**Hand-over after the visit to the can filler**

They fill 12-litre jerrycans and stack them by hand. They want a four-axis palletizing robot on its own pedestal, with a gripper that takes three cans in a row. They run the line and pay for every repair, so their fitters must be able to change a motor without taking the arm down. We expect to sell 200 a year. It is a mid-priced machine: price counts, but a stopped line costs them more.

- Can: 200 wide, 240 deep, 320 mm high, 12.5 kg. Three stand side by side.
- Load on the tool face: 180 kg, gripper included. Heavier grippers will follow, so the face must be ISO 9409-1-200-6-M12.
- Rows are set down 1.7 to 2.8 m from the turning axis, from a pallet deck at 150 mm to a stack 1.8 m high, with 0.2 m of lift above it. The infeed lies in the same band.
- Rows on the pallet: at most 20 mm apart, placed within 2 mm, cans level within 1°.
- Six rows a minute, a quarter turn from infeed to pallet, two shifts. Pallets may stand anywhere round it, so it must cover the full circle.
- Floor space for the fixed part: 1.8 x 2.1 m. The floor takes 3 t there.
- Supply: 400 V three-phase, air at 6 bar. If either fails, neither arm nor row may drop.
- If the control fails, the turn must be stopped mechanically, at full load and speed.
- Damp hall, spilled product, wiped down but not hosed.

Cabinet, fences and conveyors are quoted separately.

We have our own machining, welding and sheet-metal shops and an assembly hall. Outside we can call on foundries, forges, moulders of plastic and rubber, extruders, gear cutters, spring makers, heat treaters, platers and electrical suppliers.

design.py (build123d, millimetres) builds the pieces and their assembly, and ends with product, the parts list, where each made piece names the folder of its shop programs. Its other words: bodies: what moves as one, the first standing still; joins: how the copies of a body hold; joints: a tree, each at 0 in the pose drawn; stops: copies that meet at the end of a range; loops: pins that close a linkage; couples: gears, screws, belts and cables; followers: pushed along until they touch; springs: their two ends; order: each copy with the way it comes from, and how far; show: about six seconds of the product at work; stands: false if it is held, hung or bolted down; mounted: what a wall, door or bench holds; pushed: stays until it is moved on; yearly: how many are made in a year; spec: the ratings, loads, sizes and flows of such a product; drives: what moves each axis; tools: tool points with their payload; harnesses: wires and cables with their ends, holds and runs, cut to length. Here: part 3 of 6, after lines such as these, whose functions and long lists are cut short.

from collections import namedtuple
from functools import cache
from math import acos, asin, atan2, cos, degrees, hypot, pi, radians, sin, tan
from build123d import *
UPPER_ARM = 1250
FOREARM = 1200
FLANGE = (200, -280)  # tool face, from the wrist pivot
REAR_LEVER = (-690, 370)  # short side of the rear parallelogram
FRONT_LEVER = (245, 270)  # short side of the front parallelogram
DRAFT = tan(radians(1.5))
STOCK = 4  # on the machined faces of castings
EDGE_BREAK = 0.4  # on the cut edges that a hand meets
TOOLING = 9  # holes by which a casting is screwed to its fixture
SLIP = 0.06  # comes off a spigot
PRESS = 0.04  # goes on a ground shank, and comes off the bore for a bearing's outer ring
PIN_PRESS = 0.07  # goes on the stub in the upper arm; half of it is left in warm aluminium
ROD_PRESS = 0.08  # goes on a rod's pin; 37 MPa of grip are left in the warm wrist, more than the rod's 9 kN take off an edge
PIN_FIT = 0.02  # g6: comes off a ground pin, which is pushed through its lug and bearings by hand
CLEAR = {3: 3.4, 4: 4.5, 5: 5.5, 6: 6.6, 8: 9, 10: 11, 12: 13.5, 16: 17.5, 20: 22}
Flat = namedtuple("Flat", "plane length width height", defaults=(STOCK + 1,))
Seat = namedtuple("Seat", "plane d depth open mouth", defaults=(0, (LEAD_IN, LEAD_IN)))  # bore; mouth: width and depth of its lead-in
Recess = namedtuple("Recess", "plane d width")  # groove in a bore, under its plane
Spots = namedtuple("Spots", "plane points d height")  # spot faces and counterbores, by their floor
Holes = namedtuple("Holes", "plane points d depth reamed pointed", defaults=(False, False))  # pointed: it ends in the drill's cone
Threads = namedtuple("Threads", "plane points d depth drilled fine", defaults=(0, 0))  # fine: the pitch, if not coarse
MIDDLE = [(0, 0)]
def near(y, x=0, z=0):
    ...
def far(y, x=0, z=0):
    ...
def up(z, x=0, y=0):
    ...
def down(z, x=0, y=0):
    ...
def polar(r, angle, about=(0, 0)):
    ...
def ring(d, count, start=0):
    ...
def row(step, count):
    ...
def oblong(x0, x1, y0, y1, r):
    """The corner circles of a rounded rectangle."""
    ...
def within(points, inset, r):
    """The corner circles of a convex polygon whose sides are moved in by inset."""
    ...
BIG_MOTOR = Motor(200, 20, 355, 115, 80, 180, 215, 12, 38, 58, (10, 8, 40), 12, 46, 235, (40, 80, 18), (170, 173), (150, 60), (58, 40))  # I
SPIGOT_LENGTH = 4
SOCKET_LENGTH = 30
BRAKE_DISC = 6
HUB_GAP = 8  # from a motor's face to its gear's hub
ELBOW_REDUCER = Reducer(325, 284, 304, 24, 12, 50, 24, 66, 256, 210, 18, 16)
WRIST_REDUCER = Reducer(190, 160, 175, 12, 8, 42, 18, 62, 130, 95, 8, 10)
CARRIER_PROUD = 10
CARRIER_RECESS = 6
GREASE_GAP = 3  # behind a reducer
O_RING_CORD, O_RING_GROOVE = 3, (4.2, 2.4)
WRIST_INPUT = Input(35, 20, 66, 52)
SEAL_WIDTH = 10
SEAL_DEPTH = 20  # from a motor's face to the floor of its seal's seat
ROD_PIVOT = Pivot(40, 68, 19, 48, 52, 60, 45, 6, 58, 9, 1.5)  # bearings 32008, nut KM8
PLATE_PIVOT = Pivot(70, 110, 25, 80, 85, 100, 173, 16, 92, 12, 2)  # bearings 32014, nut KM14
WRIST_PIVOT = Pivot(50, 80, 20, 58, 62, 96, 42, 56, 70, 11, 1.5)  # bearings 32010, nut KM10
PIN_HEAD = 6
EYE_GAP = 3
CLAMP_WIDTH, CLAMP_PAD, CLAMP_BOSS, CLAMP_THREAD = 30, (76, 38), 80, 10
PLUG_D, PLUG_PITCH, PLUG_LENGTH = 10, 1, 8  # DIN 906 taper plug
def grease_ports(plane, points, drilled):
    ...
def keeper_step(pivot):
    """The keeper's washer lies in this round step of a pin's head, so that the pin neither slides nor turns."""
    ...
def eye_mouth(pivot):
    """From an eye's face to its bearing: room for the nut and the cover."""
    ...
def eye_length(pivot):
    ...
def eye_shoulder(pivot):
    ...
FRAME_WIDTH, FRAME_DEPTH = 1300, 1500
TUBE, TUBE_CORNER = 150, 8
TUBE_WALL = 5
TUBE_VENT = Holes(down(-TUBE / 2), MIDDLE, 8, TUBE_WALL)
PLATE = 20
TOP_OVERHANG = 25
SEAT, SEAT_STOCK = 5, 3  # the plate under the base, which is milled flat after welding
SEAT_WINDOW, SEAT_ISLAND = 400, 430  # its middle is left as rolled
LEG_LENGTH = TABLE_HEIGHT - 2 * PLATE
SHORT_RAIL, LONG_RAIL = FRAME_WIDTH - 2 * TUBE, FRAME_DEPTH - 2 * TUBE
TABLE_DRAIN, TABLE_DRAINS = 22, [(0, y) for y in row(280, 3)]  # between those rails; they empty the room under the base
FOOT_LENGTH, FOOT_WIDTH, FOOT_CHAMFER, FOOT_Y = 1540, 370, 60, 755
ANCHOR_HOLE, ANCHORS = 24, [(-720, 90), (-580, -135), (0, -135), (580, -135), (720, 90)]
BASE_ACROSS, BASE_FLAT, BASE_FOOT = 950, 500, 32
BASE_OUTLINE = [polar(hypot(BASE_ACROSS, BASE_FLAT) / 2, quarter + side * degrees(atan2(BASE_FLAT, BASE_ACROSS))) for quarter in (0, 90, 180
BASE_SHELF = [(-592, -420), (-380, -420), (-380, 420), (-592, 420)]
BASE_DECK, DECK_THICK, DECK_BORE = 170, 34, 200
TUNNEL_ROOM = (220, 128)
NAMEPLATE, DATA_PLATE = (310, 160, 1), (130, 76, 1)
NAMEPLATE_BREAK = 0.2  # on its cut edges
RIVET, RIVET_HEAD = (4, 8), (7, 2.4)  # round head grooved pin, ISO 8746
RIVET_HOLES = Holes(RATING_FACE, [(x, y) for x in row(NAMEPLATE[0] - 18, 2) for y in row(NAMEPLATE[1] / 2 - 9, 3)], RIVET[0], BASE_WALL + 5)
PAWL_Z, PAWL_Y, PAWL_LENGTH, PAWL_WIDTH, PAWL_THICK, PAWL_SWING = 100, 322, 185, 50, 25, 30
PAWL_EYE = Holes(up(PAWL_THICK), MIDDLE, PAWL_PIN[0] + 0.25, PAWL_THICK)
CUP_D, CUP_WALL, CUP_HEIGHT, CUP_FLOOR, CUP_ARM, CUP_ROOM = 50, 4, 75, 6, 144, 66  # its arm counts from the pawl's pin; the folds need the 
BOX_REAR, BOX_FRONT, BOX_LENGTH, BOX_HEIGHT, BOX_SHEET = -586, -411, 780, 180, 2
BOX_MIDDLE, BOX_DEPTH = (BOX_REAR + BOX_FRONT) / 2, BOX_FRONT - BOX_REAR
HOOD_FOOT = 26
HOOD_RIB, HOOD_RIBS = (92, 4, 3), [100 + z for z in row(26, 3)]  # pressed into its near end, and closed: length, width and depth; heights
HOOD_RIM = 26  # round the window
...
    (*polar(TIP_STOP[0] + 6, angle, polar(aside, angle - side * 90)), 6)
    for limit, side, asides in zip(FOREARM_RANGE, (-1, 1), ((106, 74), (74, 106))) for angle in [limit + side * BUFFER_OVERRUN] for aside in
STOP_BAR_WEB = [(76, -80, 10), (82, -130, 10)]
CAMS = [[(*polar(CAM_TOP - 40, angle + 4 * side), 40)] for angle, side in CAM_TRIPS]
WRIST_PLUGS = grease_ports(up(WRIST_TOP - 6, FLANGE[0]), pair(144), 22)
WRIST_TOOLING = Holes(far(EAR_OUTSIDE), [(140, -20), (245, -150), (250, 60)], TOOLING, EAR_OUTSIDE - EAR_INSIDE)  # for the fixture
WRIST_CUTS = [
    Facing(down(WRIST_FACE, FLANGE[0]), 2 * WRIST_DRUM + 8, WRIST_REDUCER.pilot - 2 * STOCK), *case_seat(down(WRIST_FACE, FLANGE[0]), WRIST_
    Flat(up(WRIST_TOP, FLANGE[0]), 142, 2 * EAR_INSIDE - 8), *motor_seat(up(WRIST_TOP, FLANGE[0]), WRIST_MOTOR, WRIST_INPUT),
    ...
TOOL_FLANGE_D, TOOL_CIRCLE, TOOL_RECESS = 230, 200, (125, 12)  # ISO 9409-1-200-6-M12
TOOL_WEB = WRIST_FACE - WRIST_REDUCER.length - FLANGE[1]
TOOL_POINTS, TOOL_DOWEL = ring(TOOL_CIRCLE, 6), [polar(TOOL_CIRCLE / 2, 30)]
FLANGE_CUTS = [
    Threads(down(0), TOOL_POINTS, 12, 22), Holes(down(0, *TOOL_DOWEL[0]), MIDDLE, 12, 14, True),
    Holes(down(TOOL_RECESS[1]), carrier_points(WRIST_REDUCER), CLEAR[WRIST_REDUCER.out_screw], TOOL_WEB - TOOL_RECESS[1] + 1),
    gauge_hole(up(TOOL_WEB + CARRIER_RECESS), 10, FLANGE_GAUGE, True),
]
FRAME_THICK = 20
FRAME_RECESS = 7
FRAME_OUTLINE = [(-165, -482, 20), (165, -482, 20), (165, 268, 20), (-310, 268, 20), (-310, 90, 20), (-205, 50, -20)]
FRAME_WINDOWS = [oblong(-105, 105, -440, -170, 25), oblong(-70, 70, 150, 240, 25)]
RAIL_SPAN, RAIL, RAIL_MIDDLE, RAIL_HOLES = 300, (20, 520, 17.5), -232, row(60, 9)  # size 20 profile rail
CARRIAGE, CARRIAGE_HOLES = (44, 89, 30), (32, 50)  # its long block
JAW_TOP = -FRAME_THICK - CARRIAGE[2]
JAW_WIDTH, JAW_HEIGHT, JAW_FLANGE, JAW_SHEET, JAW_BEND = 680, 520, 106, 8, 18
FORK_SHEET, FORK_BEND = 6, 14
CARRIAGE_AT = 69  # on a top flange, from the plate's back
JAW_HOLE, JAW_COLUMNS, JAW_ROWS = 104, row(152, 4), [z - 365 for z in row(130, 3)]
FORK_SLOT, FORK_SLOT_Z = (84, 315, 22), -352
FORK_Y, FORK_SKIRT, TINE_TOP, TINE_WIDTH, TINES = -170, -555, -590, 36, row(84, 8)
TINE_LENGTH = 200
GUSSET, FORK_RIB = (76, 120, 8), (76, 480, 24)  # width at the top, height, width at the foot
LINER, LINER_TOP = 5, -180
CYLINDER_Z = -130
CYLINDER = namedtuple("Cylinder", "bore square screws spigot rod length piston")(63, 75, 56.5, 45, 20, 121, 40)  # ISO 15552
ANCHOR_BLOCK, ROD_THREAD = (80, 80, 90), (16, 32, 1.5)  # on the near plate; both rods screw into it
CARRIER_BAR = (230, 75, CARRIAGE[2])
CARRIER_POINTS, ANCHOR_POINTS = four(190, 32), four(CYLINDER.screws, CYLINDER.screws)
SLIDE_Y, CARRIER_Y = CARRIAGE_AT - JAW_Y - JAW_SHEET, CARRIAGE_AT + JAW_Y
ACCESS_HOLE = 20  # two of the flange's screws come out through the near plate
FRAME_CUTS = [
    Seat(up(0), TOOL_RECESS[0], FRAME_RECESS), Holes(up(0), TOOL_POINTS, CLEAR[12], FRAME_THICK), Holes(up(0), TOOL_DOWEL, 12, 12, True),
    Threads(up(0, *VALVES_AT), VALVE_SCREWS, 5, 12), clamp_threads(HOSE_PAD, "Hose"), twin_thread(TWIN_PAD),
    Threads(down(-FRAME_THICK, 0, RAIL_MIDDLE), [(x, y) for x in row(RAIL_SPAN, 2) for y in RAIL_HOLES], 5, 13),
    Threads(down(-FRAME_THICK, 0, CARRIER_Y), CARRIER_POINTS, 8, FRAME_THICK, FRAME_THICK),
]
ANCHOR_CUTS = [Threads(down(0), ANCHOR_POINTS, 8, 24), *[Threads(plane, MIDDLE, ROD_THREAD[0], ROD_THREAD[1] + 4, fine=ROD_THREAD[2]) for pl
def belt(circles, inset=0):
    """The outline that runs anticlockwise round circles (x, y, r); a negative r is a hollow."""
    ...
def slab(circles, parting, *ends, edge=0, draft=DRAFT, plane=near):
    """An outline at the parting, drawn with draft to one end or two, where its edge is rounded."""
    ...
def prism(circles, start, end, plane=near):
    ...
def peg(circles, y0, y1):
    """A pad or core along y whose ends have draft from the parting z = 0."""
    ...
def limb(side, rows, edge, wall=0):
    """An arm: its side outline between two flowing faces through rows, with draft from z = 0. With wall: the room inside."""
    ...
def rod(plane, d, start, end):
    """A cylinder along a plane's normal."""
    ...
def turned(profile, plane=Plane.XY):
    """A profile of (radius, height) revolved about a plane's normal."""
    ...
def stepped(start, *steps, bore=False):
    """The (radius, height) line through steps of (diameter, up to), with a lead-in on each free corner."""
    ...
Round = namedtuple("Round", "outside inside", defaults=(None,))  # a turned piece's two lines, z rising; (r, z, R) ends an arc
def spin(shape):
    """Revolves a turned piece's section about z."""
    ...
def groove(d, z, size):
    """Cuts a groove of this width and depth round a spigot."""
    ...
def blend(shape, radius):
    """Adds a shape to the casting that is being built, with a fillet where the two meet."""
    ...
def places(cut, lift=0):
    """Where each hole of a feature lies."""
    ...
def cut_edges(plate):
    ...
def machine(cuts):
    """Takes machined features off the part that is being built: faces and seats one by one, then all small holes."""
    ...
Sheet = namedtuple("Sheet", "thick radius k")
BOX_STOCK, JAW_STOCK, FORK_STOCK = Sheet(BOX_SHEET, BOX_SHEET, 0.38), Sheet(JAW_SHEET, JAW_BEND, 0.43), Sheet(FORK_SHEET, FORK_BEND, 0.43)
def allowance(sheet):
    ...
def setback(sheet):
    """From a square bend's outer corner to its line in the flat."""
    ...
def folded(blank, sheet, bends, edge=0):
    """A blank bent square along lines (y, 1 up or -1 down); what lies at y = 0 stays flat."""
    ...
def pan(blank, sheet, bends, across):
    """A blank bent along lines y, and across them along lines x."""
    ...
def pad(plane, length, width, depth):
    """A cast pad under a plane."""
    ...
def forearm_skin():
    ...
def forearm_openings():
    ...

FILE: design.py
def boss_hollow(plane):
    """The room in a clamp's boss, which leaves it a wall as thick as the forearm's."""
    x, face, z = plane.origin
    core = peg([(x, z, CLAMP_BOSS / 2 - FOREARM_WALL)], face + BOSS_FLOOR, 0)
    return core.fillet(BOSS_FILLET, core.edges().filter_by(GeomType.ELLIPSE).filter_by_position(Axis.Y, face, face / 2))


@cache
def forearm_room():
    with BuildPart() as room:
        add(limb(FOREARM_SIDE, FOREARM_ROWS, FOREARM_EDGE - 6, FOREARM_WALL))
        add([rod(far(0, x), d, -200, 200) for x, d in ((0, 396), (FOREARM, 140))], mode=Mode.SUBTRACT)
        add([prism(LUG_RIB, -200, 0), prism(WINDOW_RIM, -200, 200)], mode=Mode.SUBTRACT)
        add(forearm_openings())
        add(rod(CORE_TIE, 30, -45, 45))
        add(boss_hollow(FOREARM_CLAMPS[-1]))
        add(rod(far(ELBOW_CASE_Y), ELBOW_REDUCER.pilot - 2 * STOCK, -ELBOW_REDUCER.rear - GREASE_GAP, 0))
    return room.part


def make_forearm():
    with BuildPart() as forearm:
        add(forearm_skin())
        add(forearm_room(), mode=Mode.SUBTRACT)
        machine(FOREARM_TOOLING + FOREARM_CUTS + FOREARM_JIG)
    return forearm.part

@cache
def plate_skin():
    middle = (LUG_Y + LUG_FAR) / 2
    faces = middle - LATTICE_THICK / 2, middle + LATTICE_THICK / 2
    with BuildPart() as skin:
        add(slab([(*LATTICE_NODES[node], LATTICE_OUTSIDE) for node in ("rear", "hub", "front")], middle, *faces))
        for bay in LATTICE_BAYS:
            add(slab(within([LATTICE_NODES[node] for node in bay], LATTICE_INSIDE, 14), middle, *faces, draft=-DRAFT), mode=Mode.SUBTRACT)
        fillet([e for face in skin.faces().filter_by(Axis.Y) for e in face.edges()], 7)
        blend(slab([(0, 0, PLATE_HUB)], middle, LUG_Y - STOCK, LUG_Y + eye_length(PLATE_PIVOT) + STOCK, edge=7), 10)
        blend([slab([(*lever, PLATE_BOSS)], middle, LUG_Y - (STOCK if lever is REAR_LEVER else 0), LUG_FAR + (STOCK if lever is FRONT_LEVER else 0), edge=4) for lever in (REAR_LEVER, FRONT_LEVER)], 6)
        x, _, z = PLATE_CLAMP.origin
        blend(slab(oblong(x - 40, x + 40, z - 62, z + STOCK, 8), middle, faces[0] - 2, faces[1] + 2, edge=3), 6)
    return skin.part


def make_lattice_plate():
    with BuildPart() as plate:
        add(plate_skin())
        add(rod(far(0), eye_shoulder(PLATE_PIVOT), 0, 400), mode=Mode.SUBTRACT)
        machine([PLATE_TOOLING, *PLATE_CUTS])
    return plate.part


@cache
def eye_skin():
    half, spigot, shoulder = eye_length(ROD_PIVOT) / 2 + EYE_STOCK, SPIGOT_D / 2 + EYE_STOCK, EYE_NECK + EYE_STOCK
    with BuildPart() as skin:
        add(slab([(0, 0, EYE_RADIUS)], 0, -half, half, edge=7, plane=up))
        blend(turned([(0, 20), (40, 20), (35, 60), (31.5, 95), (ROD_D / 2, shoulder), (spigot, shoulder), (spigot, shoulder + EYE_SPIGOT - 1), (0, shoulder + EYE_SPIGOT)], Plane.YZ), 3)
    return skin.part


def make_rod_eye():
    with BuildPart() as eye:
        add(eye_skin())
        Hole(eye_shoulder(ROD_PIVOT) / 2)
        (outside, _), (_, end) = EYE_END[0], EYE_END[-1]
        add(turned([*EYE_END, (0, end), (0, end + STOCK), (outside, end + STOCK)], Plane.YZ), mode=Mode.SUBTRACT)
        machine(EYE_CUTS)
    return eye.part


@cache
def wrist_casting():
    axis = up(0, FLANGE[0])
    with BuildPart() as casting:
        add(slab(EAR_OUTLINE, -EAR_INSIDE, -EAR_OUTSIDE, edge=10))
        add([slab(cam, -EAR_INSIDE, -EAR_INSIDE - 24, edge=3) for cam in CAMS])
        add(slab(LEVER_OUTLINE, EAR_INSIDE, EAR_OUTSIDE, edge=10))
        add(rod(WRIST_KEEPER.plane, WRIST_BOSS, -10, STOCK))
        add(prism([(72, -127, 10), (112, -164, 10), (130, -130, 10)], -EAR_INSIDE - 2, EAR_INSIDE + 2))  # web between the ears
        add([prism(outline, -EAR_INSIDE - 2, EAR_INSIDE + 2) for outline in (STOP_BAR, STOP_BAR_WEB)])
        add(turned([(0, WRIST_FACE - STOCK), (WRIST_DRUM, WRIST_FACE - STOCK), (WRIST_DRUM, WRIST_TOP - 8), (WRIST_DRUM - 7, WRIST_TOP - 1), (0, WRIST_TOP - 1)], axis))
        add(pad(axis.offset(WRIST_TOP + 3), 140, 2 * EAR_INSIDE - 10, 8))
        add(rod(axis, WRIST_REDUCER.pilot - 2 * STOCK, WRIST_FACE - 10, WRIST_FACE + WRIST_REDUCER.rear + GREASE_GAP), mode=Mode.SUBTRACT)
        add(rod(axis, WRIST_INPUT.hub + 6, WRIST_FACE, 0), mode=Mode.SUBTRACT)
        add([rod(Plane(at), PLUG_D + 6, 0, 20) for at in places(WRIST_PLUGS)], mode=Mode.SUBTRACT)
        add(rod(far(0), WRIST_PIVOT.land - 2 * STOCK, -200, 200), mode=Mode.SUBTRACT)
        add(rod(far(0, *FRONT_LEVER), ROD_PIVOT.land - 2 * STOCK, 0, 200), mode=Mode.SUBTRACT)
    return casting.part


def make_wrist():
    with BuildPart() as wrist:
        add(wrist_casting())
        machine([WRIST_TOOLING, WRIST_PLUGS, *WRIST_CUTS])
    return wrist.part


@cache
def mount_casting():
    (foot_d, foot), (side, thick), neck = MOUNT_FLANGE, MOUNT_PLATE, MOUNT_NECK / 2
    under = MOUNT_HEIGHT - thick
    with BuildPart() as casting:
        add(slab(oblong(-side / 2, side / 2, -side / 2, side / 2, 30), MOUNT_HEIGHT + STOCK, under, plane=up))
        add(rod(Plane.XY, MOUNT_PILOT[0] + 2 * STOCK, -MOUNT_NOSE[1], 0))
        add(turned([(0, -STOCK), (foot_d / 2 - 1, -STOCK), (foot_d / 2, foot), (neck + 4, foot), (neck, foot + 4), (neck, under - 4), (neck + 4, under), (0, under)]))
        Hole(MOUNT_BORE / 2)
    return casting.part


MOUNT_SPIGOT = stepped(-MOUNT_NOSE[1], (MOUNT_NOSE[0], -MOUNT_PILOT[1]), (MOUNT_PILOT[0] - SLIP, 0), (MOUNT_FLANGE[0] + 4, MOUNT_FLANGE[1]))[:-3]


def make_motor_mount():
    with BuildPart() as mount:
        add(mount_casting())
        add(turned([*MOUNT_SPIGOT, (MOUNT_SPIGOT[-1][0], -MOUNT_NOSE[1])]), mode=Mode.SUBTRACT)
        groove(*MOUNT_GROOVE)
        machine([*MOUNT_CUTS, *MOUNT_SEATS, MOUNT_VENT])
    return mount.part


# ================================================================ turned pieces
def bearing_station(pivot):
    """From a pin's head to its first bearing."""
    return EAR_OUTSIDE - TIP_HALF + TIP_MOUTH if pivot is WRIST_PIVOT else pivot.lug + EYE_GAP + eye_mouth(pivot)


def nut_station(pivot):
    return 2 * EAR_OUTSIDE - NUT_ROOM + 2 if pivot is WRIST_PIVOT else bearing_station(pivot) + 2 * pivot.width + pivot.between


def pin_seats(pivot):
    """The ground diameters: in the lug, under the seal, under the cones."""
    return [pivot.land + {ROD_PIVOT: ROD_PRESS, PLATE_PIVOT: PIN_PRESS, WRIST_PIVOT: -PIN_FIT}[pivot], pivot.track, pivot.journal - PIN_FIT]


def pin_shape(pivot):
    seats = stepped(0, (pivot.head, PIN_HEAD), *zip(pin_seats(pivot), (pivot.lug, bearing_station(pivot), nut_station(pivot) + pivot.nut_height + 1.5)))
    return Round(seats)


def bush_shape(bore, *steps):
    return Round(stepped(0, *steps), stepped(0, (bore, steps[-1][1]), bore=True))


def hub_bore(motor, gear):
    """The bore for a motor's shaft, and the drilled hole for its end screw."""
    seat = stepped(HUB_GAP, (motor.shaft, motor.shaft_length), (0, gear.length), bore=True)[:3]
    return [*seat, *[(CLEAR[motor.end_screw] / 2, z) for z in (motor.shaft_length, gear.length)]]


TRUNNION_SHOULDER = BOSS_FACE + 0.5 - TRUNNION_FACE
ROD_END_ROOT = -(ROD_END_D**2 - PISTON_ROD**2) ** 0.5 / 2
SLEEVE_START = bearing_station(WRIST_PIVOT) + 2 * WRIST_PIVOT.width + WRIST_PIVOT.between

CRUSH_CUP = Round(
    stepped(0, (CUP_D, CUP_HEIGHT)),
    [*stepped(0, (CUP_D - 2 * CUP_WALL, CUP_HEIGHT - CUP_FLOOR), (0, CUP_HEIGHT), bore=True)[:3], *[(CLEAR[6] / 2, z) for z in (CUP_HEIGHT - CUP_FLOOR, CUP_HEIGHT)]])
GUARD_TUBE = Round(stepped(-GUARD_FLANGE[1], (GUARD_FLANGE[0], 0), (GUARD_D - SLIP, GUARD_TOP - BASE_DECK + CARRIER_PROUD)), stepped(-GUARD_FLANGE[1], (GUARD_BORE, GUARD_TOP - BASE_DECK + CARRIER_PROUD), bore=True))
WHEEL_BLANK = Round(
    stepped(0, (MODULE * (WHEEL_TEETH + 2), GEAR_WIDTH), (CENTRE_BEARING[0] + 12, GEAR_ROOM_TOP - GEAR_Z), (CENTRE_SEAT, GEAR_ROOM_TOP - GEAR_Z + CENTRE_BEARING[2])),
    stepped(0, (CENTRE_PILOT, 6), (CENTRE_BORE, GEAR_ROOM_TOP - GEAR_Z + CENTRE_BEARING[2]), bore=True))
PINION_BLANK = Round(
    stepped(HUB_GAP, (PINION.hub, PINION_SHOULDER - PINION_BEARING[2] - 7), (PINION_SEAT, PINION_SHOULDER), (PINION.tip, PINION.length)),
    hub_bore(BIG_MOTOR, PINION))
HOLDER = Round(stepped(SPIGOT_LENGTH + 0.1, (SEAL_HOLDER - SLIP, SEAL_DEPTH)), stepped(SPIGOT_LENGTH + 0.1, (PINION.seal - 10, SEAL_DEPTH - SEAL_WIDTH), (PINION.seal, SEAL_DEPTH), bore=True))
WRIST_SLEEVE = bush_shape(WRIST_PIVOT.journal + 2 * SLIP, (WRIST_PIVOT.track, 2 * EAR_OUTSIDE - WRIST_PIVOT.lug - SLEEVE_START), (WRIST_PIVOT.land - SLIP, nut_station(WRIST_PIVOT) - SLEEVE_START))
TOOL_FLANGE = Round(stepped(0, (TOOL_FLANGE_D, TOOL_WEB + CARRIER_RECESS)), stepped(0, TOOL_RECESS, (60, TOOL_WEB), (WRIST_REDUCER.carrier, TOOL_WEB + CARRIER_RECESS), bore=True))
CENTRING_RING = bush_shape(113, (TOOL_RECESS[0] - SLIP, TOOL_RECESS[1] + FRAME_RECESS - 0.2))
JOURNAL_D = TRUNNION_JOURNAL - SLIP
TRUNNION_PIN = Round(stepped(TRUNNION_SHOULDER - TRUNNION_BUSH[1], (JOURNAL_D, TRUNNION_SHOULDER), (TRUNNION_SHANK - SLIP, 0), TRUNNION_FLANGE, (TRUNNION_CROWN[0], TRUNNION_FLANGE[1] + TRUNNION_CROWN[1])))
TRUNNION_BOSS = Round(stepped(BOSS_ROOT, (BOSS_D - 0.1, BOSS_FACE)), stepped(BOSS_ROOT, (TRUNNION_JOURNAL + 2, BOSS_FACE), bore=True))
BUSH_SEAT = Seat(up(BOSS_FACE), *TRUNNION_BUSH, TRUNNION_JOURNAL + 2)
BALANCER_PIN = Round(stepped(0, (CRANK_PIN.head, CRANK_PIN_HEAD), (CRANK_PIN.land - PIN_FIT, HUB_FACE - BALANCER_Y - CRANK_PIN.width / 2 - EYE_FLOAT), (CRANK_PIN.journal - PIN_FIT, HUB_FACE - CRANK_PIN_END)))
EYE_SPACER = Round(*[[(d / 2, z) for z in (0, BALANCER_Y - CRANK_PIN.width / 2 - EYE_FLOAT - SPACER_SEAT)] for d in (CRANK_PIN.land - 2 * SLIP, CRANK_PIN.journal + 0.5)])
FRONT_CAP = Round(
    stepped(-CAP_SPIGOT - SPRING_STEP[1] - SPRING_GUIDE[1], (SPRING_GUIDE[0], -CAP_SPIGOT - SPRING_STEP[1]), (SPRING_STEP[0], -CAP_SPIGOT), (BARREL_BORE - 0.4, 0), (BARREL_D, CAP_RIM)),
    stepped(-CAP_SPIGOT - SPRING_STEP[1] - SPRING_GUIDE[1], (GUIDE_RING[0], CAP_RIM - GUIDE_RING[2]), (GUIDE_RING[1] + 1, CAP_RIM), bore=True))
REAR_CAP = Round(
    [(BARREL_D / 2 - 10, -CAP_RIM), (BARREL_D / 2, 10 - CAP_RIM, 10), *stepped(-2, (BARREL_D, 0), CAP_THREAD[::2])[2:]],
    stepped(-CAP_RIM, (VENT_D, 0), (BARREL_BORE - 36, CAP_THREAD[2]), bore=True))
CAP_GROOVE = (CAP_THREAD[0], CAP_RELIEF / 2, (CAP_RELIEF, 1.5))  # the thread runs out in it
BARREL_RELIEF = Recess(down(BARREL_REAR + CAP_THREAD[2]), CAP_THREAD[0] + 0.4, CAP_RELIEF)
PISTON = Round(
    stepped(0, (PISTON_D, PISTON_THICK), (SPRING_STEP[0], PISTON_THICK + SPRING_STEP[1]), (SPRING_GUIDE[0], PISTON_LENGTH)),
    stepped(0, NUT_WELL, (PISTON_STUD[0] + 0.1, PISTON_LENGTH), bore=True))
BAND_GROOVE = (PISTON_D, PISTON_THICK / 2, (WEAR_BAND[2] + 0.3, (PISTON_D - WEAR_BAND[0]) / 2))
PISTON_BAR = Round(stepped(0, PISTON_STUD[::2], (PISTON_ROD, PISTON_ROD_LENGTH)))
STUD_THREAD = PISTON_STUD[2] - 15  # the rest of the stud centres the piston
MANDREL = Round(
    [*stepped(0, (SPRING_GUIDE[0], MANDREL_LENGTH))[:2], (SPRING_GUIDE[0] / 2, MANDREL_LENGTH - MANDREL_NOSE[1]), (SPRING_GUIDE[0] / 2 - MANDREL_NOSE[0], MANDREL_LENGTH)],
    [(MANDREL_BORE / 2, z) for z in (0, MANDREL_LENGTH)])
ROD_GUIDE = bush_shape(PISTON_ROD + 0.1, GUIDE_RING[1:], (GUIDE_RING[0] - SLIP, 45))
RETAINER = Round(stepped(0, CLAMP_RING[:2]), stepped(0, (PISTON_ROD + 6, CLAMP_RING[1] - WIPER[1]), (WIPER[0], CLAMP_RING[1]), bore=True))
ROD_END = Round([
    *stepped(-ROD_END_NECK - ROD_END_THREAD[2], (ROD_END_THREAD[0], -ROD_END_NECK), (PISTON_ROD, ROD_END_ROOT))[:-2],
    (PISTON_ROD / 2, ROD_END_ROOT), (ROD_END_D / 2, 0, ROD_END_D / 2), (*polar(ROD_END_D / 2, 75), ROD_END_D / 2)])
RETAINER_HOLES = Holes(up(CLAMP_RING[1]), ring(CLAMP_RING[2], 4, 45), CLEAR[6], CLAMP_RING[1])
RETAINER_PORT = grease_ports(Plane((-CLAMP_RING[0] / 2, 0, (CLAMP_RING[1] - WIPER[1]) / 2), (0, 1, 0), (-1, 0, 0)), MIDDLE, (CLAMP_RING[0] - PISTON_ROD) / 2)
PISTON_HOLES = Holes(down(0), ring(92, 3), CLEAR[6], PISTON_LENGTH)
PISTON_CUTS = [Flat(down(PISTON_THICK + 1, 0, y), 80, 20, PISTON_THICK + 1) for y in row(PISTON_FLATS + 20, 2)]
MANDREL_THREADS = Threads(down(0), PISTON_HOLES.points, 6, 24)
FRONT_CAP_CUTS = [Threads(up(CAP_RIM), RETAINER_HOLES.points, 6, 13)]
JACK_THREADS = Threads(down(-CAP_RIM), [(0, -70), (0, 70)], 16, CAP_RIM, CAP_RIM)  # vents; two screws in them take the springs off the balancer's pin, and keep them from lifting the arm while a motor is out
REAR_CAP_CUTS = [JACK_THREADS, *[Threads(plane.offset(0.4 + (CAP_THREAD[0] - BARREL_D) / 2), MIDDLE, 6, 21, 21) for plane in CAP_SCREWS]]
TRUNNION_HOLES = Holes(up(TRUNNION_FLANGE[1] - 6), ring(TRUNNION_CIRCLE, 4), CLEAR[8], TRUNNION_FLANGE[1] - 6)
TRUNNION_CUTS = [Spots(TRUNNION_HOLES.plane, TRUNNION_HOLES.points, 15, 7), TRUNNION_HOLES]
PULLER_THREAD = Threads(down(0), MIDDLE, 16, 28)
ROD_END_CUTS = [
    *[Flat(plane, ROD_END_D, ROD_END_D, (ROD_END_D - ROD_END_WIDTH) / 2 + 1) for plane in (near(-ROD_END_WIDTH / 2), far(ROD_END_WIDTH / 2))],
    Seat(far(ROD_END_WIDTH / 2), CRANK_PIN.outer - PRESS, (ROD_END_WIDTH + EYE_RING) / 2), Seat(far(-EYE_RING / 2), CRANK_PIN.outer - 6, (ROD_END_WIDTH - EYE_RING) / 2 + 0.5),
    Recess(far(EYE_RING / 2 + CLIP_GROOVE), EYE_CLIP[1], CLIP_GROOVE),
]
ROD_RELIEF = 6  # the piston rod's mouth clears the thread's run-out
ROD_DRILLED = ROD_END_THREAD[2] + 15
COUNTERSINK = 13.6  # for ISO 10642 M6


def lathed(shape, cuts=()):
    with BuildPart() as piece:
        spin(shape)
        machine(cuts)
    return piece.part


def tooth_gaps(teeth):
    """The gaps of an involute spur gear with 20 degree flanks and a tooth on +x."""
    pitch = MODULE * teeth / 2
    base, root, tip = pitch * cos(radians(20)), pitch - 1.25 * MODULE, pitch + MODULE + 0.3
    low = max(base + 0.4, pitch - 1.05 * MODULE)

    def half_gap(r):
        roll = (r**2 / base**2 - 1) ** 0.5
        return degrees((pi * MODULE / 2 + BACKLASH) / (2 * pitch) - (tan(radians(20)) - radians(20)) + roll - atan2(roll, 1))

    with BuildSketch() as gap:
        with BuildLine():
            flanks = [[polar(r, side * half_gap(r)) for r in (low, pitch, tip)] for side in (-1, 1)]
            for flank in flanks:
                ThreePointArc(*flank)
            ThreePointArc(flanks[0][0], (root, 0), flanks[1][0])
            Line(flanks[0][2], flanks[1][2])
        make_face()
    return [Rot(0, 0, 360 * (k + 0.5) / teeth) * gap.face() for k in range(teeth)]


def hub_keyway(motor):
    """DIN 6885 keyway in the bore that takes a motor's shaft."""
    with BuildSketch(Plane.XY.offset(HUB_GAP)) as keyway:
        Rectangle(keyway_top(motor), motor.key[0], align=(Align.MIN, Align.CENTER))
    extrude(keyway.sketch, motor.shaft_length - HUB_GAP - KEYWAY_END, mode=Mode.SUBTRACT)


def keyway_top(motor):
    return motor.shaft / 2 + 0.375 * motor.key[1] + 0.3


def make_centre_gear():
    with BuildPart() as gear:
        spin(WHEEL_BLANK)
        extrude(tooth_gaps(WHEEL_TEETH), GEAR_WIDTH, dir=(0, 0, 1), mode=Mode.SUBTRACT)
        machine([CENTRE_HOLES])
    return gear.part


def make_waist_pinion():
    with BuildPart() as pinion:
        spin(PINION_BLANK)
        extrude([Pos(0, 0, PINION.length) * gap for gap in tooth_gaps(PINION_TEETH)], PINION.length - PINION_SHOULDER, dir=(0, 0, -1), mode=Mode.SUBTRACT)
        groove(*PINION_GROOVE)
        machine([KEYWAY_RELIEF])
        hub_keyway(BIG_MOTOR)
    return pinion.part


def make_seal_holder():
    with BuildPart() as holder:
        spin(HOLDER)
        groove(*HOLDER_GROOVE)
    return holder.part


def make_guard_tube():
    with BuildPart() as tube:
        spin(GUARD_TUBE)
        groove(*GUARD_GROOVE)
        machine([GUARD_HOLES])
    return tube.part


def make_crush_cup():
    return lathed(CRUSH_CUP)


def make_rod_pin():
    return lathed(pin_shape(ROD_PIVOT))


def make_elbow_stub():
    return lathed(pin_shape(PLATE_PIVOT))


def make_wrist_shaft():
    return lathed(pin_shape(WRIST_PIVOT), [SHAFT_HOLES])


def make_wrist_sleeve():
    return lathed(WRIST_SLEEVE)


def make_tool_flange():
    return lathed(TOOL_FLANGE, FLANGE_CUTS)


def make_centring_ring():
    return lathed(CENTRING_RING)


def make_trunnion_pin():
    return lathed(TRUNNION_PIN, TRUNNION_CUTS)


def make_trunnion_boss():
    return lathed(TRUNNION_BOSS, [BUSH_SEAT])


def make_balancer_pin():
    return lathed(BALANCER_PIN, [PULLER_THREAD, keeper_step(CRANK_PIN)])


def make_eye_spacer():
    return lathed(EYE_SPACER)


def make_front_cap():
    return lathed(FRONT_CAP, FRONT_CAP_CUTS)


def make_rear_cap():
    with BuildPart() as cap:
        spin(REAR_CAP)
        groove(*CAP_GROOVE)
        machine(REAR_CAP_CUTS)
    return cap.part


def make_piston():
    with BuildPart() as piston:
        spin(PISTON)
        groove(*BAND_GROOVE)
        machine([PISTON_HOLES, *PISTON_CUTS])
    return piston.part


def make_spring_mandrel():
    return lathed(MANDREL, [MANDREL_THREADS])


def make_guide_ring():
    return lathed(ROD_GUIDE)


def make_clamp_ring():
    return lathed(RETAINER, [RETAINER_HOLES, RETAINER_PORT])


def make_balancer_eye():
    with BuildPart() as eye:
        spin(ROD_END)
        machine(ROD_END_CUTS)
    return eye.part


# ================================================================ sawn pieces
def round_tube(d, wall, start, end):
    with BuildSketch(Plane.XY.offset(start)) as section:
        Circle(d / 2)
        Circle(d / 2 - wall, mode=Mode.SUBTRACT)
    extrude(section.sketch, end - start)


def make_barrel():
    with BuildPart() as barrel:
        round_tube(BARREL_D, BARREL_WALL, BARREL_REAR, BARREL_FRONT)
        chamfer(barrel.edges().filter_by(GeomType.CIRCLE).group_by(SortBy.RADIUS)[-1], EDGE_BREAK)
        Cylinder(BOSS_D / 2, 2 * BARREL_D, rotation=(90, 0, 0), mode=Mode.SUBTRACT)
        r, bore = COUNTERSINK / 2, CLEAR[6] / 2
        with Locations((0, 0, BARREL_REAR)):
            add(rod(Plane.XY, CAP_THREAD[0], 0, CAP_THREAD[2]), mode=Mode.SUBTRACT)
            add([turned([(0, -8), (bore, -8), (bore, bore - r), (r + 1, 1), (0, 1)], plane) for plane in CAP_SCREWS], mode=Mode.SUBTRACT)
        machine([BARREL_RELIEF])
    return barrel.part


def make_piston_rod():
    with BuildPart() as piston_rod:
        spin(PISTON_BAR)
        d, pitch, length = ROD_END_THREAD
        machine([Spots(up(PISTON_ROD_LENGTH - ROD_RELIEF), MIDDLE, d + 1, ROD_RELIEF), Threads(up(PISTON_ROD_LENGTH), MIDDLE, d, length + 5, ROD_DRILLED, pitch)])
    return piston_rod.part


def make_rear_rod():
    with BuildPart() as tube:
        round_tube(ROD_D, ROD_WALL, EYE_NECK, UPPER_ARM - EYE_NECK)
    return tube.part


def make_front_rod():
    with BuildPart() as tube:
        round_tube(ROD_D, ROD_WALL, EYE_NECK, FOREARM - EYE_NECK)
    return tube.part


def square_tube(length):
    with BuildPart() as tube:
        with BuildSketch(Plane.YZ):
            RectangleRounded(TUBE, TUBE, TUBE_CORNER)
            RectangleRounded(TUBE - 2 * TUBE_WALL, TUBE - 2 * TUBE_WALL, TUBE_CORNER - TUBE_WALL, mode=Mode.SUBTRACT)
        extrude(amount=length / 2, both=True)
        machine([TUBE_VENT])
    return tube.part


def make_leg():
    return square_tube(LEG_LENGTH)


def make_short_rail():
    return square_tube(SHORT_RAIL)


def make_long_rail():
    return square_tube(LONG_RAIL)


# ================================================================ plate and sheet
def top_blank():
    with BuildSketch() as blank:
        RectangleRounded(FRAME_WIDTH + 2 * TOP_OVERHANG, FRAME_DEPTH + 2 * TOP_OVERHANG, 10)
    return blank.sketch


def make_top_plate():
    with BuildPart() as plate:
        extrude(top_blank(), PLATE)
        chamfer(cut_edges(plate), EDGE_BREAK)
        machine(TOP_CUTS)
    return plate.part

def seat_blank():
    with BuildSketch() as blank:
        add([Face(belt(within(outline, 0, corner))) for outline, corner in ((BASE_OUTLINE, 30), (BASE_SHELF, 15))])
        Circle(SEAT_WINDOW / 2, mode=Mode.SUBTRACT)
        with Locations(TABLE_DRAINS):
            Circle(TABLE_DRAIN / 2 + 2, mode=Mode.SUBTRACT)
        with Locations(SEAT_TOOLING.points):
            Circle(TOOLING / 2, mode=Mode.SUBTRACT)
    return blank.sketch


def make_seat_plate():
    with BuildPart() as plate:
        extrude(Pos(0, 0, -SEAT) * seat_blank(), SEAT + SEAT_STOCK, dir=(0, 0, 1))
        machine(SEAT_CUTS + SEAT_HOLES)
    return plate.part


def pawl_blank():
    with BuildSketch() as blank:
        with Locations((0, PAWL_LENGTH / 2)):
            RectangleRounded(PAWL_WIDTH, PAWL_LENGTH + PAWL_WIDTH, 20)
    return blank.sketch


def make_stop_pawl():
    with BuildPart() as pawl:
        extrude(pawl_blank(), PAWL_THICK, dir=(0, 0, 1))
        machine([PAWL_EYE])
    return pawl.part


def foot_blank():
    with BuildSketch() as blank:
        Rectangle(FOOT_LENGTH, FOOT_WIDTH)
        chamfer(blank.vertices(), FOOT_CHAMFER)
        with Locations(ANCHORS):
            Circle(ANCHOR_HOLE / 2, mode=Mode.SUBTRACT)
    return blank.sketch


def cut_out(blank, thick, edge=0):
    with BuildPart() as piece:
        extrude(blank, thick, dir=(0, 0, 1))
        if edge:
            chamfer(cut_edges(piece), edge)
    return piece.part


def bent(blank, sheet, bends, edge=0):
    with BuildPart() as piece:
        add(folded(blank, sheet, bends, edge))
    return piece.part


def make_foot_plate():
    return cut_out(foot_blank(), PLATE, EDGE_BREAK)


# The tray's flat has x along the box (toward the near side) and y toward the robot.
TRAY_BENDS = [(side * (BOX_DEPTH / 2 - setback(BOX_STOCK)), 1) for side in (-1, 1)]
HOOD_BENDS = [(side * y, sense) for y, sense in ((BOX_LENGTH / 2 + BOX_HEIGHT - 3 * setback(BOX_STOCK), 1), (BOX_LENGTH / 2 - setback(BOX_STOCK), -1)) for side in (-1, 1)]


def on_tray(x, y):
    return -y, x - BOX_MIDDLE


def socket_opening(connector, width=35):
    with BuildSketch() as opening:
        RectangleRounded(connector.span - 18, width, 2)
        with GridLocations(connector.span, SOCKET_ROWS, 2, 2):
            Circle(CLINCH_NUT[0] / 2)
    return opening.sketch


def tray_blank():
    corner = BOX_DEPTH / 2 - 2 * setback(BOX_STOCK)  # plus a height on a wall gives its y in the flat
    panel = -(corner + SOCKET_Z - BASE_FOOT)
    with BuildSketch() as blank:
        RectangleRounded(BOX_LENGTH - 2 * BOX_SHEET - 0.1, 2 * (corner + BOX_HEIGHT - BOX_SHEET), BOX_SHEET)
        with Locations([on_tray(at.position.X, at.position.Y) for cut in (TRUNK_THREADS, EARTH_THREAD) for at in places(cut)]):
            Circle(CLEAR[6] / 2, mode=Mode.SUBTRACT)
        with Locations([on_tray(BOARD_AT[0] + x, BOARD_AT[1] + y) for x, y in BOARD_HOLES]):
            Circle(STANDOFF_D / 2, mode=Mode.SUBTRACT)
        for y, connector in zip(SOCKET_YS, CONNECTORS.values()):
            add(Pos(-y, panel) * socket_opening(connector), mode=Mode.SUBTRACT)
        with Locations((-AIR_UNION_Y, panel + SOCKET_Z - AIR_UNION_Z)):
            Circle(AIR_UNION_D / 2 + 0.25, mode=Mode.SUBTRACT)
        with Locations((0, corner - 5)):
            RectangleRounded(TUNNEL_ROOM[0], TUNNEL_ROOM[1] - BASE_FOOT + 5, 3, align=(Align.CENTER, Align.MIN), mode=Mode.SUBTRACT)
    return blank.sketch


def make_box_tray():
    return bent(tray_blank(), BOX_STOCK, TRAY_BENDS)


HOOD_WINDOW = (BOX_DEPTH - 2 * HOOD_RIM, BOX_LENGTH - 2 * HOOD_RIM)
HOOD_SHIFT = BOX_HEIGHT + BOX_SHEET - 4 * setback(BOX_STOCK)  # from y on a foot to y in the flat
HOOD_HOLE, HOOD_POINTS = 7, [(x, y + (HOOD_SHIFT if y > 0 else -HOOD_SHIFT)) for x, y in HOOD_THREADS.points]
LID_ACROSS, LID_BENDS = ([(side * (size / 2 + LID_PLAY + BOX_SHEET - setback(BOX_STOCK)), -1) for side in (-1, 1)] for size in (BOX_DEPTH, BOX_LENGTH))


def hood_blank():
    with BuildSketch() as blank:
        Rectangle(BOX_DEPTH, BOX_LENGTH + 2 * (HOOD_FOOT + HOOD_SHIFT))
        Rectangle(*HOOD_WINDOW, mode=Mode.SUBTRACT)
        for points, d in ((HOOD_POINTS, HOOD_HOLE), (LID_POINTS, RIVET_NUT[0])):
            with Locations(points):
                Circle(d / 2, mode=Mode.SUBTRACT)
    return blank.sketch


def hood_ribs(y):
    """The ribs, standing inward from the face of the near end that lies at y."""
    length, width, depth = HOOD_RIB
    rib = slab([(x, 0, width / 2) for x in row(length - width, 2)], depth, 0, draft=-1, plane=up)
    return [far(y, 0, z + BOX_SHEET - BOX_HEIGHT) * rib for z in HOOD_RIBS]


def make_box_hood():
    with BuildPart() as hood:
        add(folded(hood_blank(), BOX_STOCK, HOOD_BENDS))
        add(hood_ribs(BOX_SHEET - BOX_LENGTH / 2))
        add(hood_ribs(-BOX_LENGTH / 2), mode=Mode.SUBTRACT)
    return hood.part


def lid_blank():
    width, length = (2 * lines[-1][0] - allowance(BOX_STOCK) for lines in (LID_ACROSS, LID_BENDS))
    lips = 2 * (LID_LIP - setback(BOX_STOCK)) + allowance(BOX_STOCK)
    with BuildSketch() as blank:
        Rectangle(width + lips, length)
        Rectangle(width, length + lips)
        with Locations(LID_POINTS):
            Circle(HOOD_HOLE / 2, mode=Mode.SUBTRACT)
    return blank.sketch


def make_box_lid():
    with BuildPart() as lid:
        add(pan(lid_blank(), BOX_STOCK, LID_BENDS, LID_ACROSS))
    return lid.part


def lid_gasket_blank():
    with BuildSketch() as blank:
        RectangleRounded(BOX_DEPTH - 2 * BOX_SHEET, BOX_LENGTH - 2 * BOX_SHEET, 3)
        RectangleRounded(*HOOD_WINDOW, 3, mode=Mode.SUBTRACT)
        with Locations(LID_POINTS):
            Circle(RIVET_NUT[1] / 2 + 0.5, mode=Mode.SUBTRACT)
    return blank.sketch


def make_lid_gasket():
    return cut_out(lid_gasket_blank(), LID_GASKET)


# The panel's flat has its origin between the screws of its foot.
PANEL_STOCK = Sheet(PANEL_SHEET, PANEL_SHEET, 0.38)
PANEL_BENDS = [(PANEL_FOOT.origin.X - PANEL_X - setback(PANEL_STOCK), 1)]


def panel_blank():
    corner = PANEL_BENDS[0][0] - setback(PANEL_STOCK)
    with BuildSketch() as blank:
        with Locations((0, -PANEL_TOE)):
            RectangleRounded(PANEL_WIDTH, PANEL_TOE + corner + PANEL_HEIGHT, 5, align=(Align.CENTER, Align.MIN))
        with Locations([(y, x) for x, y in PANEL_THREADS.points]):
            Circle(CLEAR[6] / 2, mode=Mode.SUBTRACT)
        with Locations((0, corner + PANEL_UNION)):
            Circle(AIR_UNION_D / 2 + 0.25, mode=Mode.SUBTRACT)
        add(Pos(0, corner + PANEL_SOCKET) * socket_opening(CONNECTORS["Arm"], PANEL_SHELL[0] + 2), mode=Mode.SUBTRACT)
    return blank.sketch


def make_connector_panel():
    return bent(panel_blank(), PANEL_STOCK, PANEL_BENDS)


def gasket_blank():
    width, height, band = TUNNEL_ROOM[0], TUNNEL_ROOM[1] - BASE_FOOT, 20
    with BuildSketch() as blank:
        Rectangle(width + 2 * band, height + band, align=(Align.CENTER, Align.MIN))
        Rectangle(width, height, align=(Align.CENTER, Align.MIN), mode=Mode.SUBTRACT)
    return blank.sketch


def make_box_gasket():
    return cut_out(gasket_blank(), GASKET)


def rating_blank(size=NAMEPLATE):
    with BuildSketch() as blank:
        RectangleRounded(*size[:2], 4)
        if size is NAMEPLATE:
            with Locations(RIVET_HOLES.points):
                Circle(CLEAR[RIVET[0]] / 2, mode=Mode.SUBTRACT)
    return blank.sketch


def make_rating_plate():
    return cut_out(rating_blank(), NAMEPLATE[2], NAMEPLATE_BREAK)


def make_data_plate():
    return cut_out(rating_blank(DATA_PLATE), DATA_PLATE[2])


def cover_blank():
    with BuildSketch() as blank:
        Circle(HUB_COVER[0] / 2)
        with Locations(COVER_THREADS.points):
            Circle(CLEAR[6] / 2, mode=Mode.SUBTRACT)
    return blank.sketch


def make_hub_cover():
    return cut_out(cover_blank(), HUB_COVER[1])


def make_battery_board():
    with BuildPart() as board:
        with BuildSketch():
            Rectangle(*BOARD_SIZE[:2])
            with Locations(BOARD_HOLES):
                Circle(1.6, mode=Mode.SUBTRACT)
            with Locations(HOLDER_PEGS):
                Circle(1.3, mode=Mode.SUBTRACT)
        extrude(amount=BOARD_SIZE[2])
    return board.part


# The flats of the gripper's plates have their origin on the cylinder's axis.
JAW_BENDS = [(JAW_TOP - CYLINDER_Z - setback(JAW_STOCK), -1)]
FORK_BENDS = [(JAW_TOP - CYLINDER_Z - setback(FORK_STOCK), 1), (TINE_TOP - FORK_SHEET - CYLINDER_Z + setback(FORK_STOCK), -1)]
CYLINDER_FLOAT = 1  # each way, to line a cylinder up with its anchor before it is tightened


def carriage_line(sheet):
    return JAW_TOP - CYLINDER_Z - 2 * setback(sheet) + CARRIAGE_AT


def hanging_plate(bottom, sheet):
    """A plate down to bottom, with the holes for a cylinder and two carriages."""
    with BuildSketch() as plate:
        with Locations((0, bottom - CYLINDER_Z)):
            RectangleRounded(JAW_WIDTH, carriage_line(sheet) + JAW_FLANGE - CARRIAGE_AT + CYLINDER_Z - bottom, 5, align=(Align.CENTER, Align.MIN))
        Circle(CYLINDER.spigot / 2 + CYLINDER_FLOAT, mode=Mode.SUBTRACT)
        with GridLocations(CYLINDER.screws, CYLINDER.screws, 2, 2):
            Circle(4 + CYLINDER_FLOAT, mode=Mode.SUBTRACT)
        with Locations([(x, carriage_line(sheet)) for x in row(RAIL_SPAN, 2)]), GridLocations(*CARRIAGE_HOLES, 2, 2):
            Circle(3, mode=Mode.SUBTRACT)
    return plate.sketch


JAW_POINTS = [(x, z - CYLINDER_Z) for x in JAW_COLUMNS for z in JAW_ROWS]


def jaw_blank():
    with BuildSketch() as blank:
        add(hanging_plate(JAW_TOP - JAW_HEIGHT, JAW_STOCK))
        with Locations(JAW_POINTS):
            Circle(JAW_HOLE / 2, mode=Mode.SUBTRACT)
        with Locations((0, carriage_line(JAW_STOCK))), Locations(CARRIER_POINTS):
            Circle(CLEAR[8] / 2, mode=Mode.SUBTRACT)
        with Locations((0, carriage_line(JAW_STOCK) - SLIDE_Y)), Locations(TOOL_POINTS[4:]):
            Circle(ACCESS_HOLE / 2, mode=Mode.SUBTRACT)
    return blank.sketch


def make_clamp_plate():
    return bent(jaw_blank(), JAW_STOCK, JAW_BENDS, EDGE_BREAK)


def fork_blank():
    tips = FORK_BENDS[1][0] + setback(FORK_STOCK) - TINE_LENGTH
    with BuildSketch() as blank:
        add(hanging_plate(FORK_SKIRT, FORK_STOCK))
        with Locations([(x, tips) for x in TINES]):
            RectangleRounded(TINE_WIDTH, FORK_SKIRT - CYLINDER_Z - tips + 20, 12, align=(Align.CENTER, Align.MIN))
        with Locations([(x, FORK_SLOT_Z - CYLINDER_Z) for x in JAW_COLUMNS]):
            RectangleRounded(*FORK_SLOT, mode=Mode.SUBTRACT)
    return blank.sketch


def make_fork():
    return bent(fork_blank(), FORK_STOCK, FORK_BENDS, EDGE_BREAK)


def rib_blank(width, height, foot):
    clip = JAW_BEND + 2
    with BuildSketch() as blank:
        Polygon((0, -clip), (0, -height), (foot, -height), (width, -clip), (width, 0), (clip, 0), align=None)
    return blank.sketch


def make_gusset():
    return cut_out(rib_blank(*GUSSET), FORK_SHEET)


def make_fork_rib():
    return cut_out(rib_blank(*FORK_RIB), FORK_SHEET, EDGE_BREAK)


def liner_blank():
    with BuildSketch() as blank:
        with Locations((0, LINER_TOP - CYLINDER_Z)):
            RectangleRounded(JAW_WIDTH, LINER_TOP - JAW_TOP + JAW_HEIGHT, 5, align=(Align.CENTER, Align.MAX))
        with Locations(JAW_POINTS):
            Circle(JAW_HOLE / 2, mode=Mode.SUBTRACT)
    return blank.sketch


def make_liner():
    return cut_out(liner_blank(), LINER)


def frame_blank():
    with BuildSketch() as blank:
        add(Face(belt(FRAME_OUTLINE)))
        add([Face(belt(window)) for window in FRAME_WINDOWS], mode=Mode.SUBTRACT)
    return blank.sketch


def make_gripper_frame():
    with BuildPart() as frame:
        extrude(Pos(0, 0, -FRAME_THICK) * frame_blank(), FRAME_THICK)
        chamfer(cut_edges(frame), EDGE_BREAK)
        machine(FRAME_CUTS)
    return frame.part


# ================================================================ milled blocks
ON_FLOOR, HANGING = (Align.CENTER, Align.CENTER, Align.MIN), (Align.CENTER, Align.CENTER, Align.MAX)
CARRIER_CUTS = [Holes(up(0), CARRIER_POINTS, CLEAR[8], CARRIER_BAR[2])]


def make_stop_block():
    with BuildPart() as block:
        Box(*STOP_BLOCK, align=ON_FLOOR)
        machine(STOP_CUTS)
    return block.part


def make_anchor_block():
    with BuildPart() as block:
        Box(*ANCHOR_BLOCK, align=ON_FLOOR)
        machine(ANCHOR_CUTS)
    return block.part


def make_plate_carrier():
    with BuildPart() as bar:
        Box(*CARRIER_BAR, align=HANGING)
        machine(CARRIER_CUTS)
    return bar.part


# ================================================================ bought parts
CAP_HEADS = {3: (5.5, 2.5), 4: (7, 3), 5: (8.5, 4), 6: (10, 5), 8: (13, 6), 10: (16, 8), 12: (18, 10), 16: (24, 14), 20: (30, 17)}  # ISO 4762: head, key


@cache
def make_screw(d, length, countersunk=False):
    head, key = CAP_HEADS[d]
    top = 0 if countersunk else d
    with BuildPart() as screw:
        Cylinder(d / 2, length, align=HANGING)
        if countersunk:
            Cone(d / 2, 1.12 * d, 0.62 * d, align=HANGING)
        else:
            Cylinder(head / 2, d, align=ON_FLOOR)
        with BuildSketch(Plane.XY.offset(top)):
            RegularPolygon((key - countersunk) / 2, 6, major_radius=False)
        extrude(amount=-0.5 * d, mode=Mode.SUBTRACT)
    return screw.part


@cache
def make_ring(bore, outer, width):
    """A washer, seal, cover, dowel, plug or one ring of a bearing."""
    with BuildPart() as part:
        Cylinder(outer / 2, width, align=ON_FLOOR)
        if bore:
            Hole(bore / 2)
    return part.part


def make_wear_band(gap=4):
    with BuildPart() as band:
        add(make_ring(*WEAR_BAND))
        Box(BARREL_BORE, gap, 3 * WEAR_BAND[2], align=(Align.MAX, Align.CENTER, Align.CENTER), mode=Mode.SUBTRACT)
    return band.part


def make_bearing(bore, outer, width, inner, taper=0):
    """The inner ring with its balls or rollers, or the outer ring; a tapered race is widest at z = 0, another in its middle."""
    race, back = (bore + outer) / 4 + (-0.02 if inner else 0.02), (bore if inner else outer) / 2
    with BuildPart() as part:
        with BuildSketch(Plane.XZ):
            Polygon((back, 0), (race + taper, 0), (race - taper, width), (back, width), align=None)
            if not taper:
                with Locations((race - 2, width / 2)):
                    Circle(3.4, mode=Mode.ADD if inner else Mode.SUBTRACT)
        revolve(axis=Axis.Z)
    return part.part


def make_cone(pivot):
    return make_bearing(pivot.journal, pivot.outer, pivot.width, True, 2)


def make_cup(pivot):
    return make_bearing(pivot.journal, pivot.outer, pivot.width, False, 2)


def make_lock_nut(pivot):
    with BuildPart() as nut:
        Cylinder(pivot.nut / 2, pivot.nut_height, align=ON_FLOOR)
        Hole(pivot.journal / 2)
        with PolarLocations(pivot.nut / 2, 4):
            Box(5, 6, pivot.nut_height, align=ON_FLOOR, mode=Mode.SUBTRACT)
    return nut.part


def make_grease_plug():
    with BuildPart() as plug:
        Cylinder(PLUG_D / 2, PLUG_LENGTH, align=HANGING)
        with BuildSketch():
            RegularPolygon(2.5, 6, major_radius=False)
        extrude(amount=-4, mode=Mode.SUBTRACT)
    return plug.part


def o_ring_size(spigot, cord=O_RING_CORD):
    """Bore and cord as it lies in its groove, with a fifth of squeeze."""
    return round(spigot - 1.6 * cord), cord


def make_o_ring(spigot, cord=O_RING_CORD):
    with BuildPart() as o_ring:
        Torus(sum(o_ring_size(spigot, cord)) / 2, cord / 2)
    return o_ring.part


def make_circlip(bore, outer, thick):
    with BuildPart() as clip:
        add(make_ring(bore, outer, thick))
        Box(outer, 10, thick, align=(Align.MIN, Align.CENTER, Align.MIN), mode=Mode.SUBTRACT)
    return clip.part


def make_nut(d, flats, height):
    with BuildPart() as nut:
        with BuildSketch():
            RegularPolygon(flats / 2, 6, major_radius=False)
            Circle(d / 2, mode=Mode.SUBTRACT)
        extrude(amount=height)
    return nut.part


def motor_sockets(motor):
    """The mouths of the power socket and of the encoder's."""
    return Plane((motor.square / 2 + SOCKET_LENGTH, 0, -motor.socket_at), (0, 0, 1), (1, 0, 0)), Plane((motor.cap / 2 + SOCKET_LENGTH / 2, 0, -motor.body - motor.cap_length / 2), (0, 0, 1), (1, 0, 0))


def motor_stack(motor):
    """What sits in a servo's case, from the front: bore, outside, length, and the z of its rear face."""
    journal, _, width = motor.bearing
    stator = -2 * motor.flange - motor.stator[1]
    return {
        "front": (*motor.bearing, -2 - width), "stator": (motor.square / 2 + 2, *motor.stator, stator), "rear": (*motor.bearing, stator - 6 - width),
        "brake": (journal + 2, *motor.brake, 10 - motor.body), "encoder": (journal + 0.4, *motor.encoder, -motor.body - motor.encoder[1])}


def make_motor_part(motor, name):
    return make_ring(*motor_stack(motor)[name][:3])


def brake_disc(motor):
    """The z of the disc's rear face, an air gap from the brake's coil."""
    return 10.3 - motor.body + motor.brake[1]


def make_motor(motor):
    """A servo's case; the shaft points along +z from the flange's face."""
    flute = motor.circle / 2 * cos(radians(45)) - motor.screw
    with BuildPart() as case:
        with BuildSketch():
            RectangleRounded(motor.square, motor.square, motor.square / 12)
        extrude(amount=-motor.body)
        with BuildSketch(Plane.XY.offset(-motor.flange)):
            with GridLocations(motor.square, motor.square, 2, 2):
                RectangleRounded(motor.square - 2 * flute, motor.square - 2 * flute, motor.screw)
        extrude(amount=-motor.body, mode=Mode.SUBTRACT)
        with BuildSketch(Plane.XY.offset(-2 * motor.flange)):  # cooling grooves
            with PolarLocations(motor.square / 2, 4), Locations([(0, side * share * flute) for side in (-1, 1) for share in (0.55, 0.8)]):
                Rectangle(6, 5)
        extrude(amount=5 * motor.flange - motor.body, mode=Mode.SUBTRACT)
        with Locations((0, 0, -motor.body)):
            Cylinder(motor.cap / 2, motor.cap_length, align=HANGING)
        fillet(case.edges().sort_by(Axis.Z)[0], 8)
        with BuildSketch(*[up(-z) for z in (1.5 * motor.flange, motor.body - 2 * motor.flange)]):  # seams of the end shields
            Rectangle(motor.square + 2, motor.square + 2)
            Rectangle(motor.square - 2, motor.square - 2, mode=Mode.SUBTRACT)
        extrude(amount=1, mode=Mode.SUBTRACT)
        for z, r in ((motor.body, motor.cap / 2 + motor.screw - 2), (motor.body + motor.cap_length, motor.cap / 2 - 16)):  # screw heads on rear shield and cap
            with BuildSketch(down(-z)), PolarLocations(r, 4, 45):
                Circle(0.4 * motor.screw)
                RegularPolygon(0.2 * motor.screw, 6, mode=Mode.SUBTRACT)
            extrude(amount=3)
        Cylinder((motor.spigot - SLIP) / 2, SPIGOT_LENGTH, align=ON_FLOOR)
        for mouth, d in zip(motor_sockets(motor), (motor.socket, 24)):
            add(rod(mouth, d, -SOCKET_LENGTH - 4, 0))
        add([rod(up(z), outer, 0, length) for _, outer, length, z in motor_stack(motor).values()], mode=Mode.SUBTRACT)
        add(rod(up(brake_disc(motor)), motor.brake[0], -1, BRAKE_DISC + 0.3), mode=Mode.SUBTRACT)
        add([rod(Plane.XY, motor.bearing[0] + 0.4, -motor.body, SPIGOT_LENGTH), rod(Plane.XY, motor.bearing[1] - 8, brake_disc(motor), -1)], mode=Mode.SUBTRACT)
        machine([Holes(Plane.XY, ring(motor.circle, 4, 45), CLEAR[motor.screw], motor.flange)])
    return case.part


def key_place(motor):
    return Plane((motor.shaft / 2 - 0.625 * motor.key[1], 0, (HUB_GAP + motor.shaft_length) / 2), (0, 0, 1), (1, 0, 0))


def shaft_thread(motor):
    return Threads(up(motor.shaft_length), MIDDLE, motor.end_screw, 2.5 * motor.end_screw)


def make_motor_shaft(motor):
    journal, disc = motor.bearing[0], brake_disc(motor)
    with BuildPart() as shaft:
        spin(Round(stepped(
            4 - motor.body - motor.encoder[1], (journal, disc), (motor.brake[0] - 10, disc + BRAKE_DISC), (journal, motor_stack(motor)["stator"][3] + 1),
            (motor.square / 2, -2 * motor.flange - 1), (journal, SPIGOT_LENGTH), (motor.shaft, motor.shaft_length))))
        with BuildSketch(key_place(motor)):
            SlotOverall(motor.key[2], motor.key[0])
        extrude(amount=motor.key[1], mode=Mode.SUBTRACT)
        machine([shaft_thread(motor)])
    return shaft.part


def make_key(motor):
    with BuildPart() as key:
        with BuildSketch():
            SlotOverall(motor.key[2], motor.key[0])
        extrude(amount=motor.key[1])
    return key.part
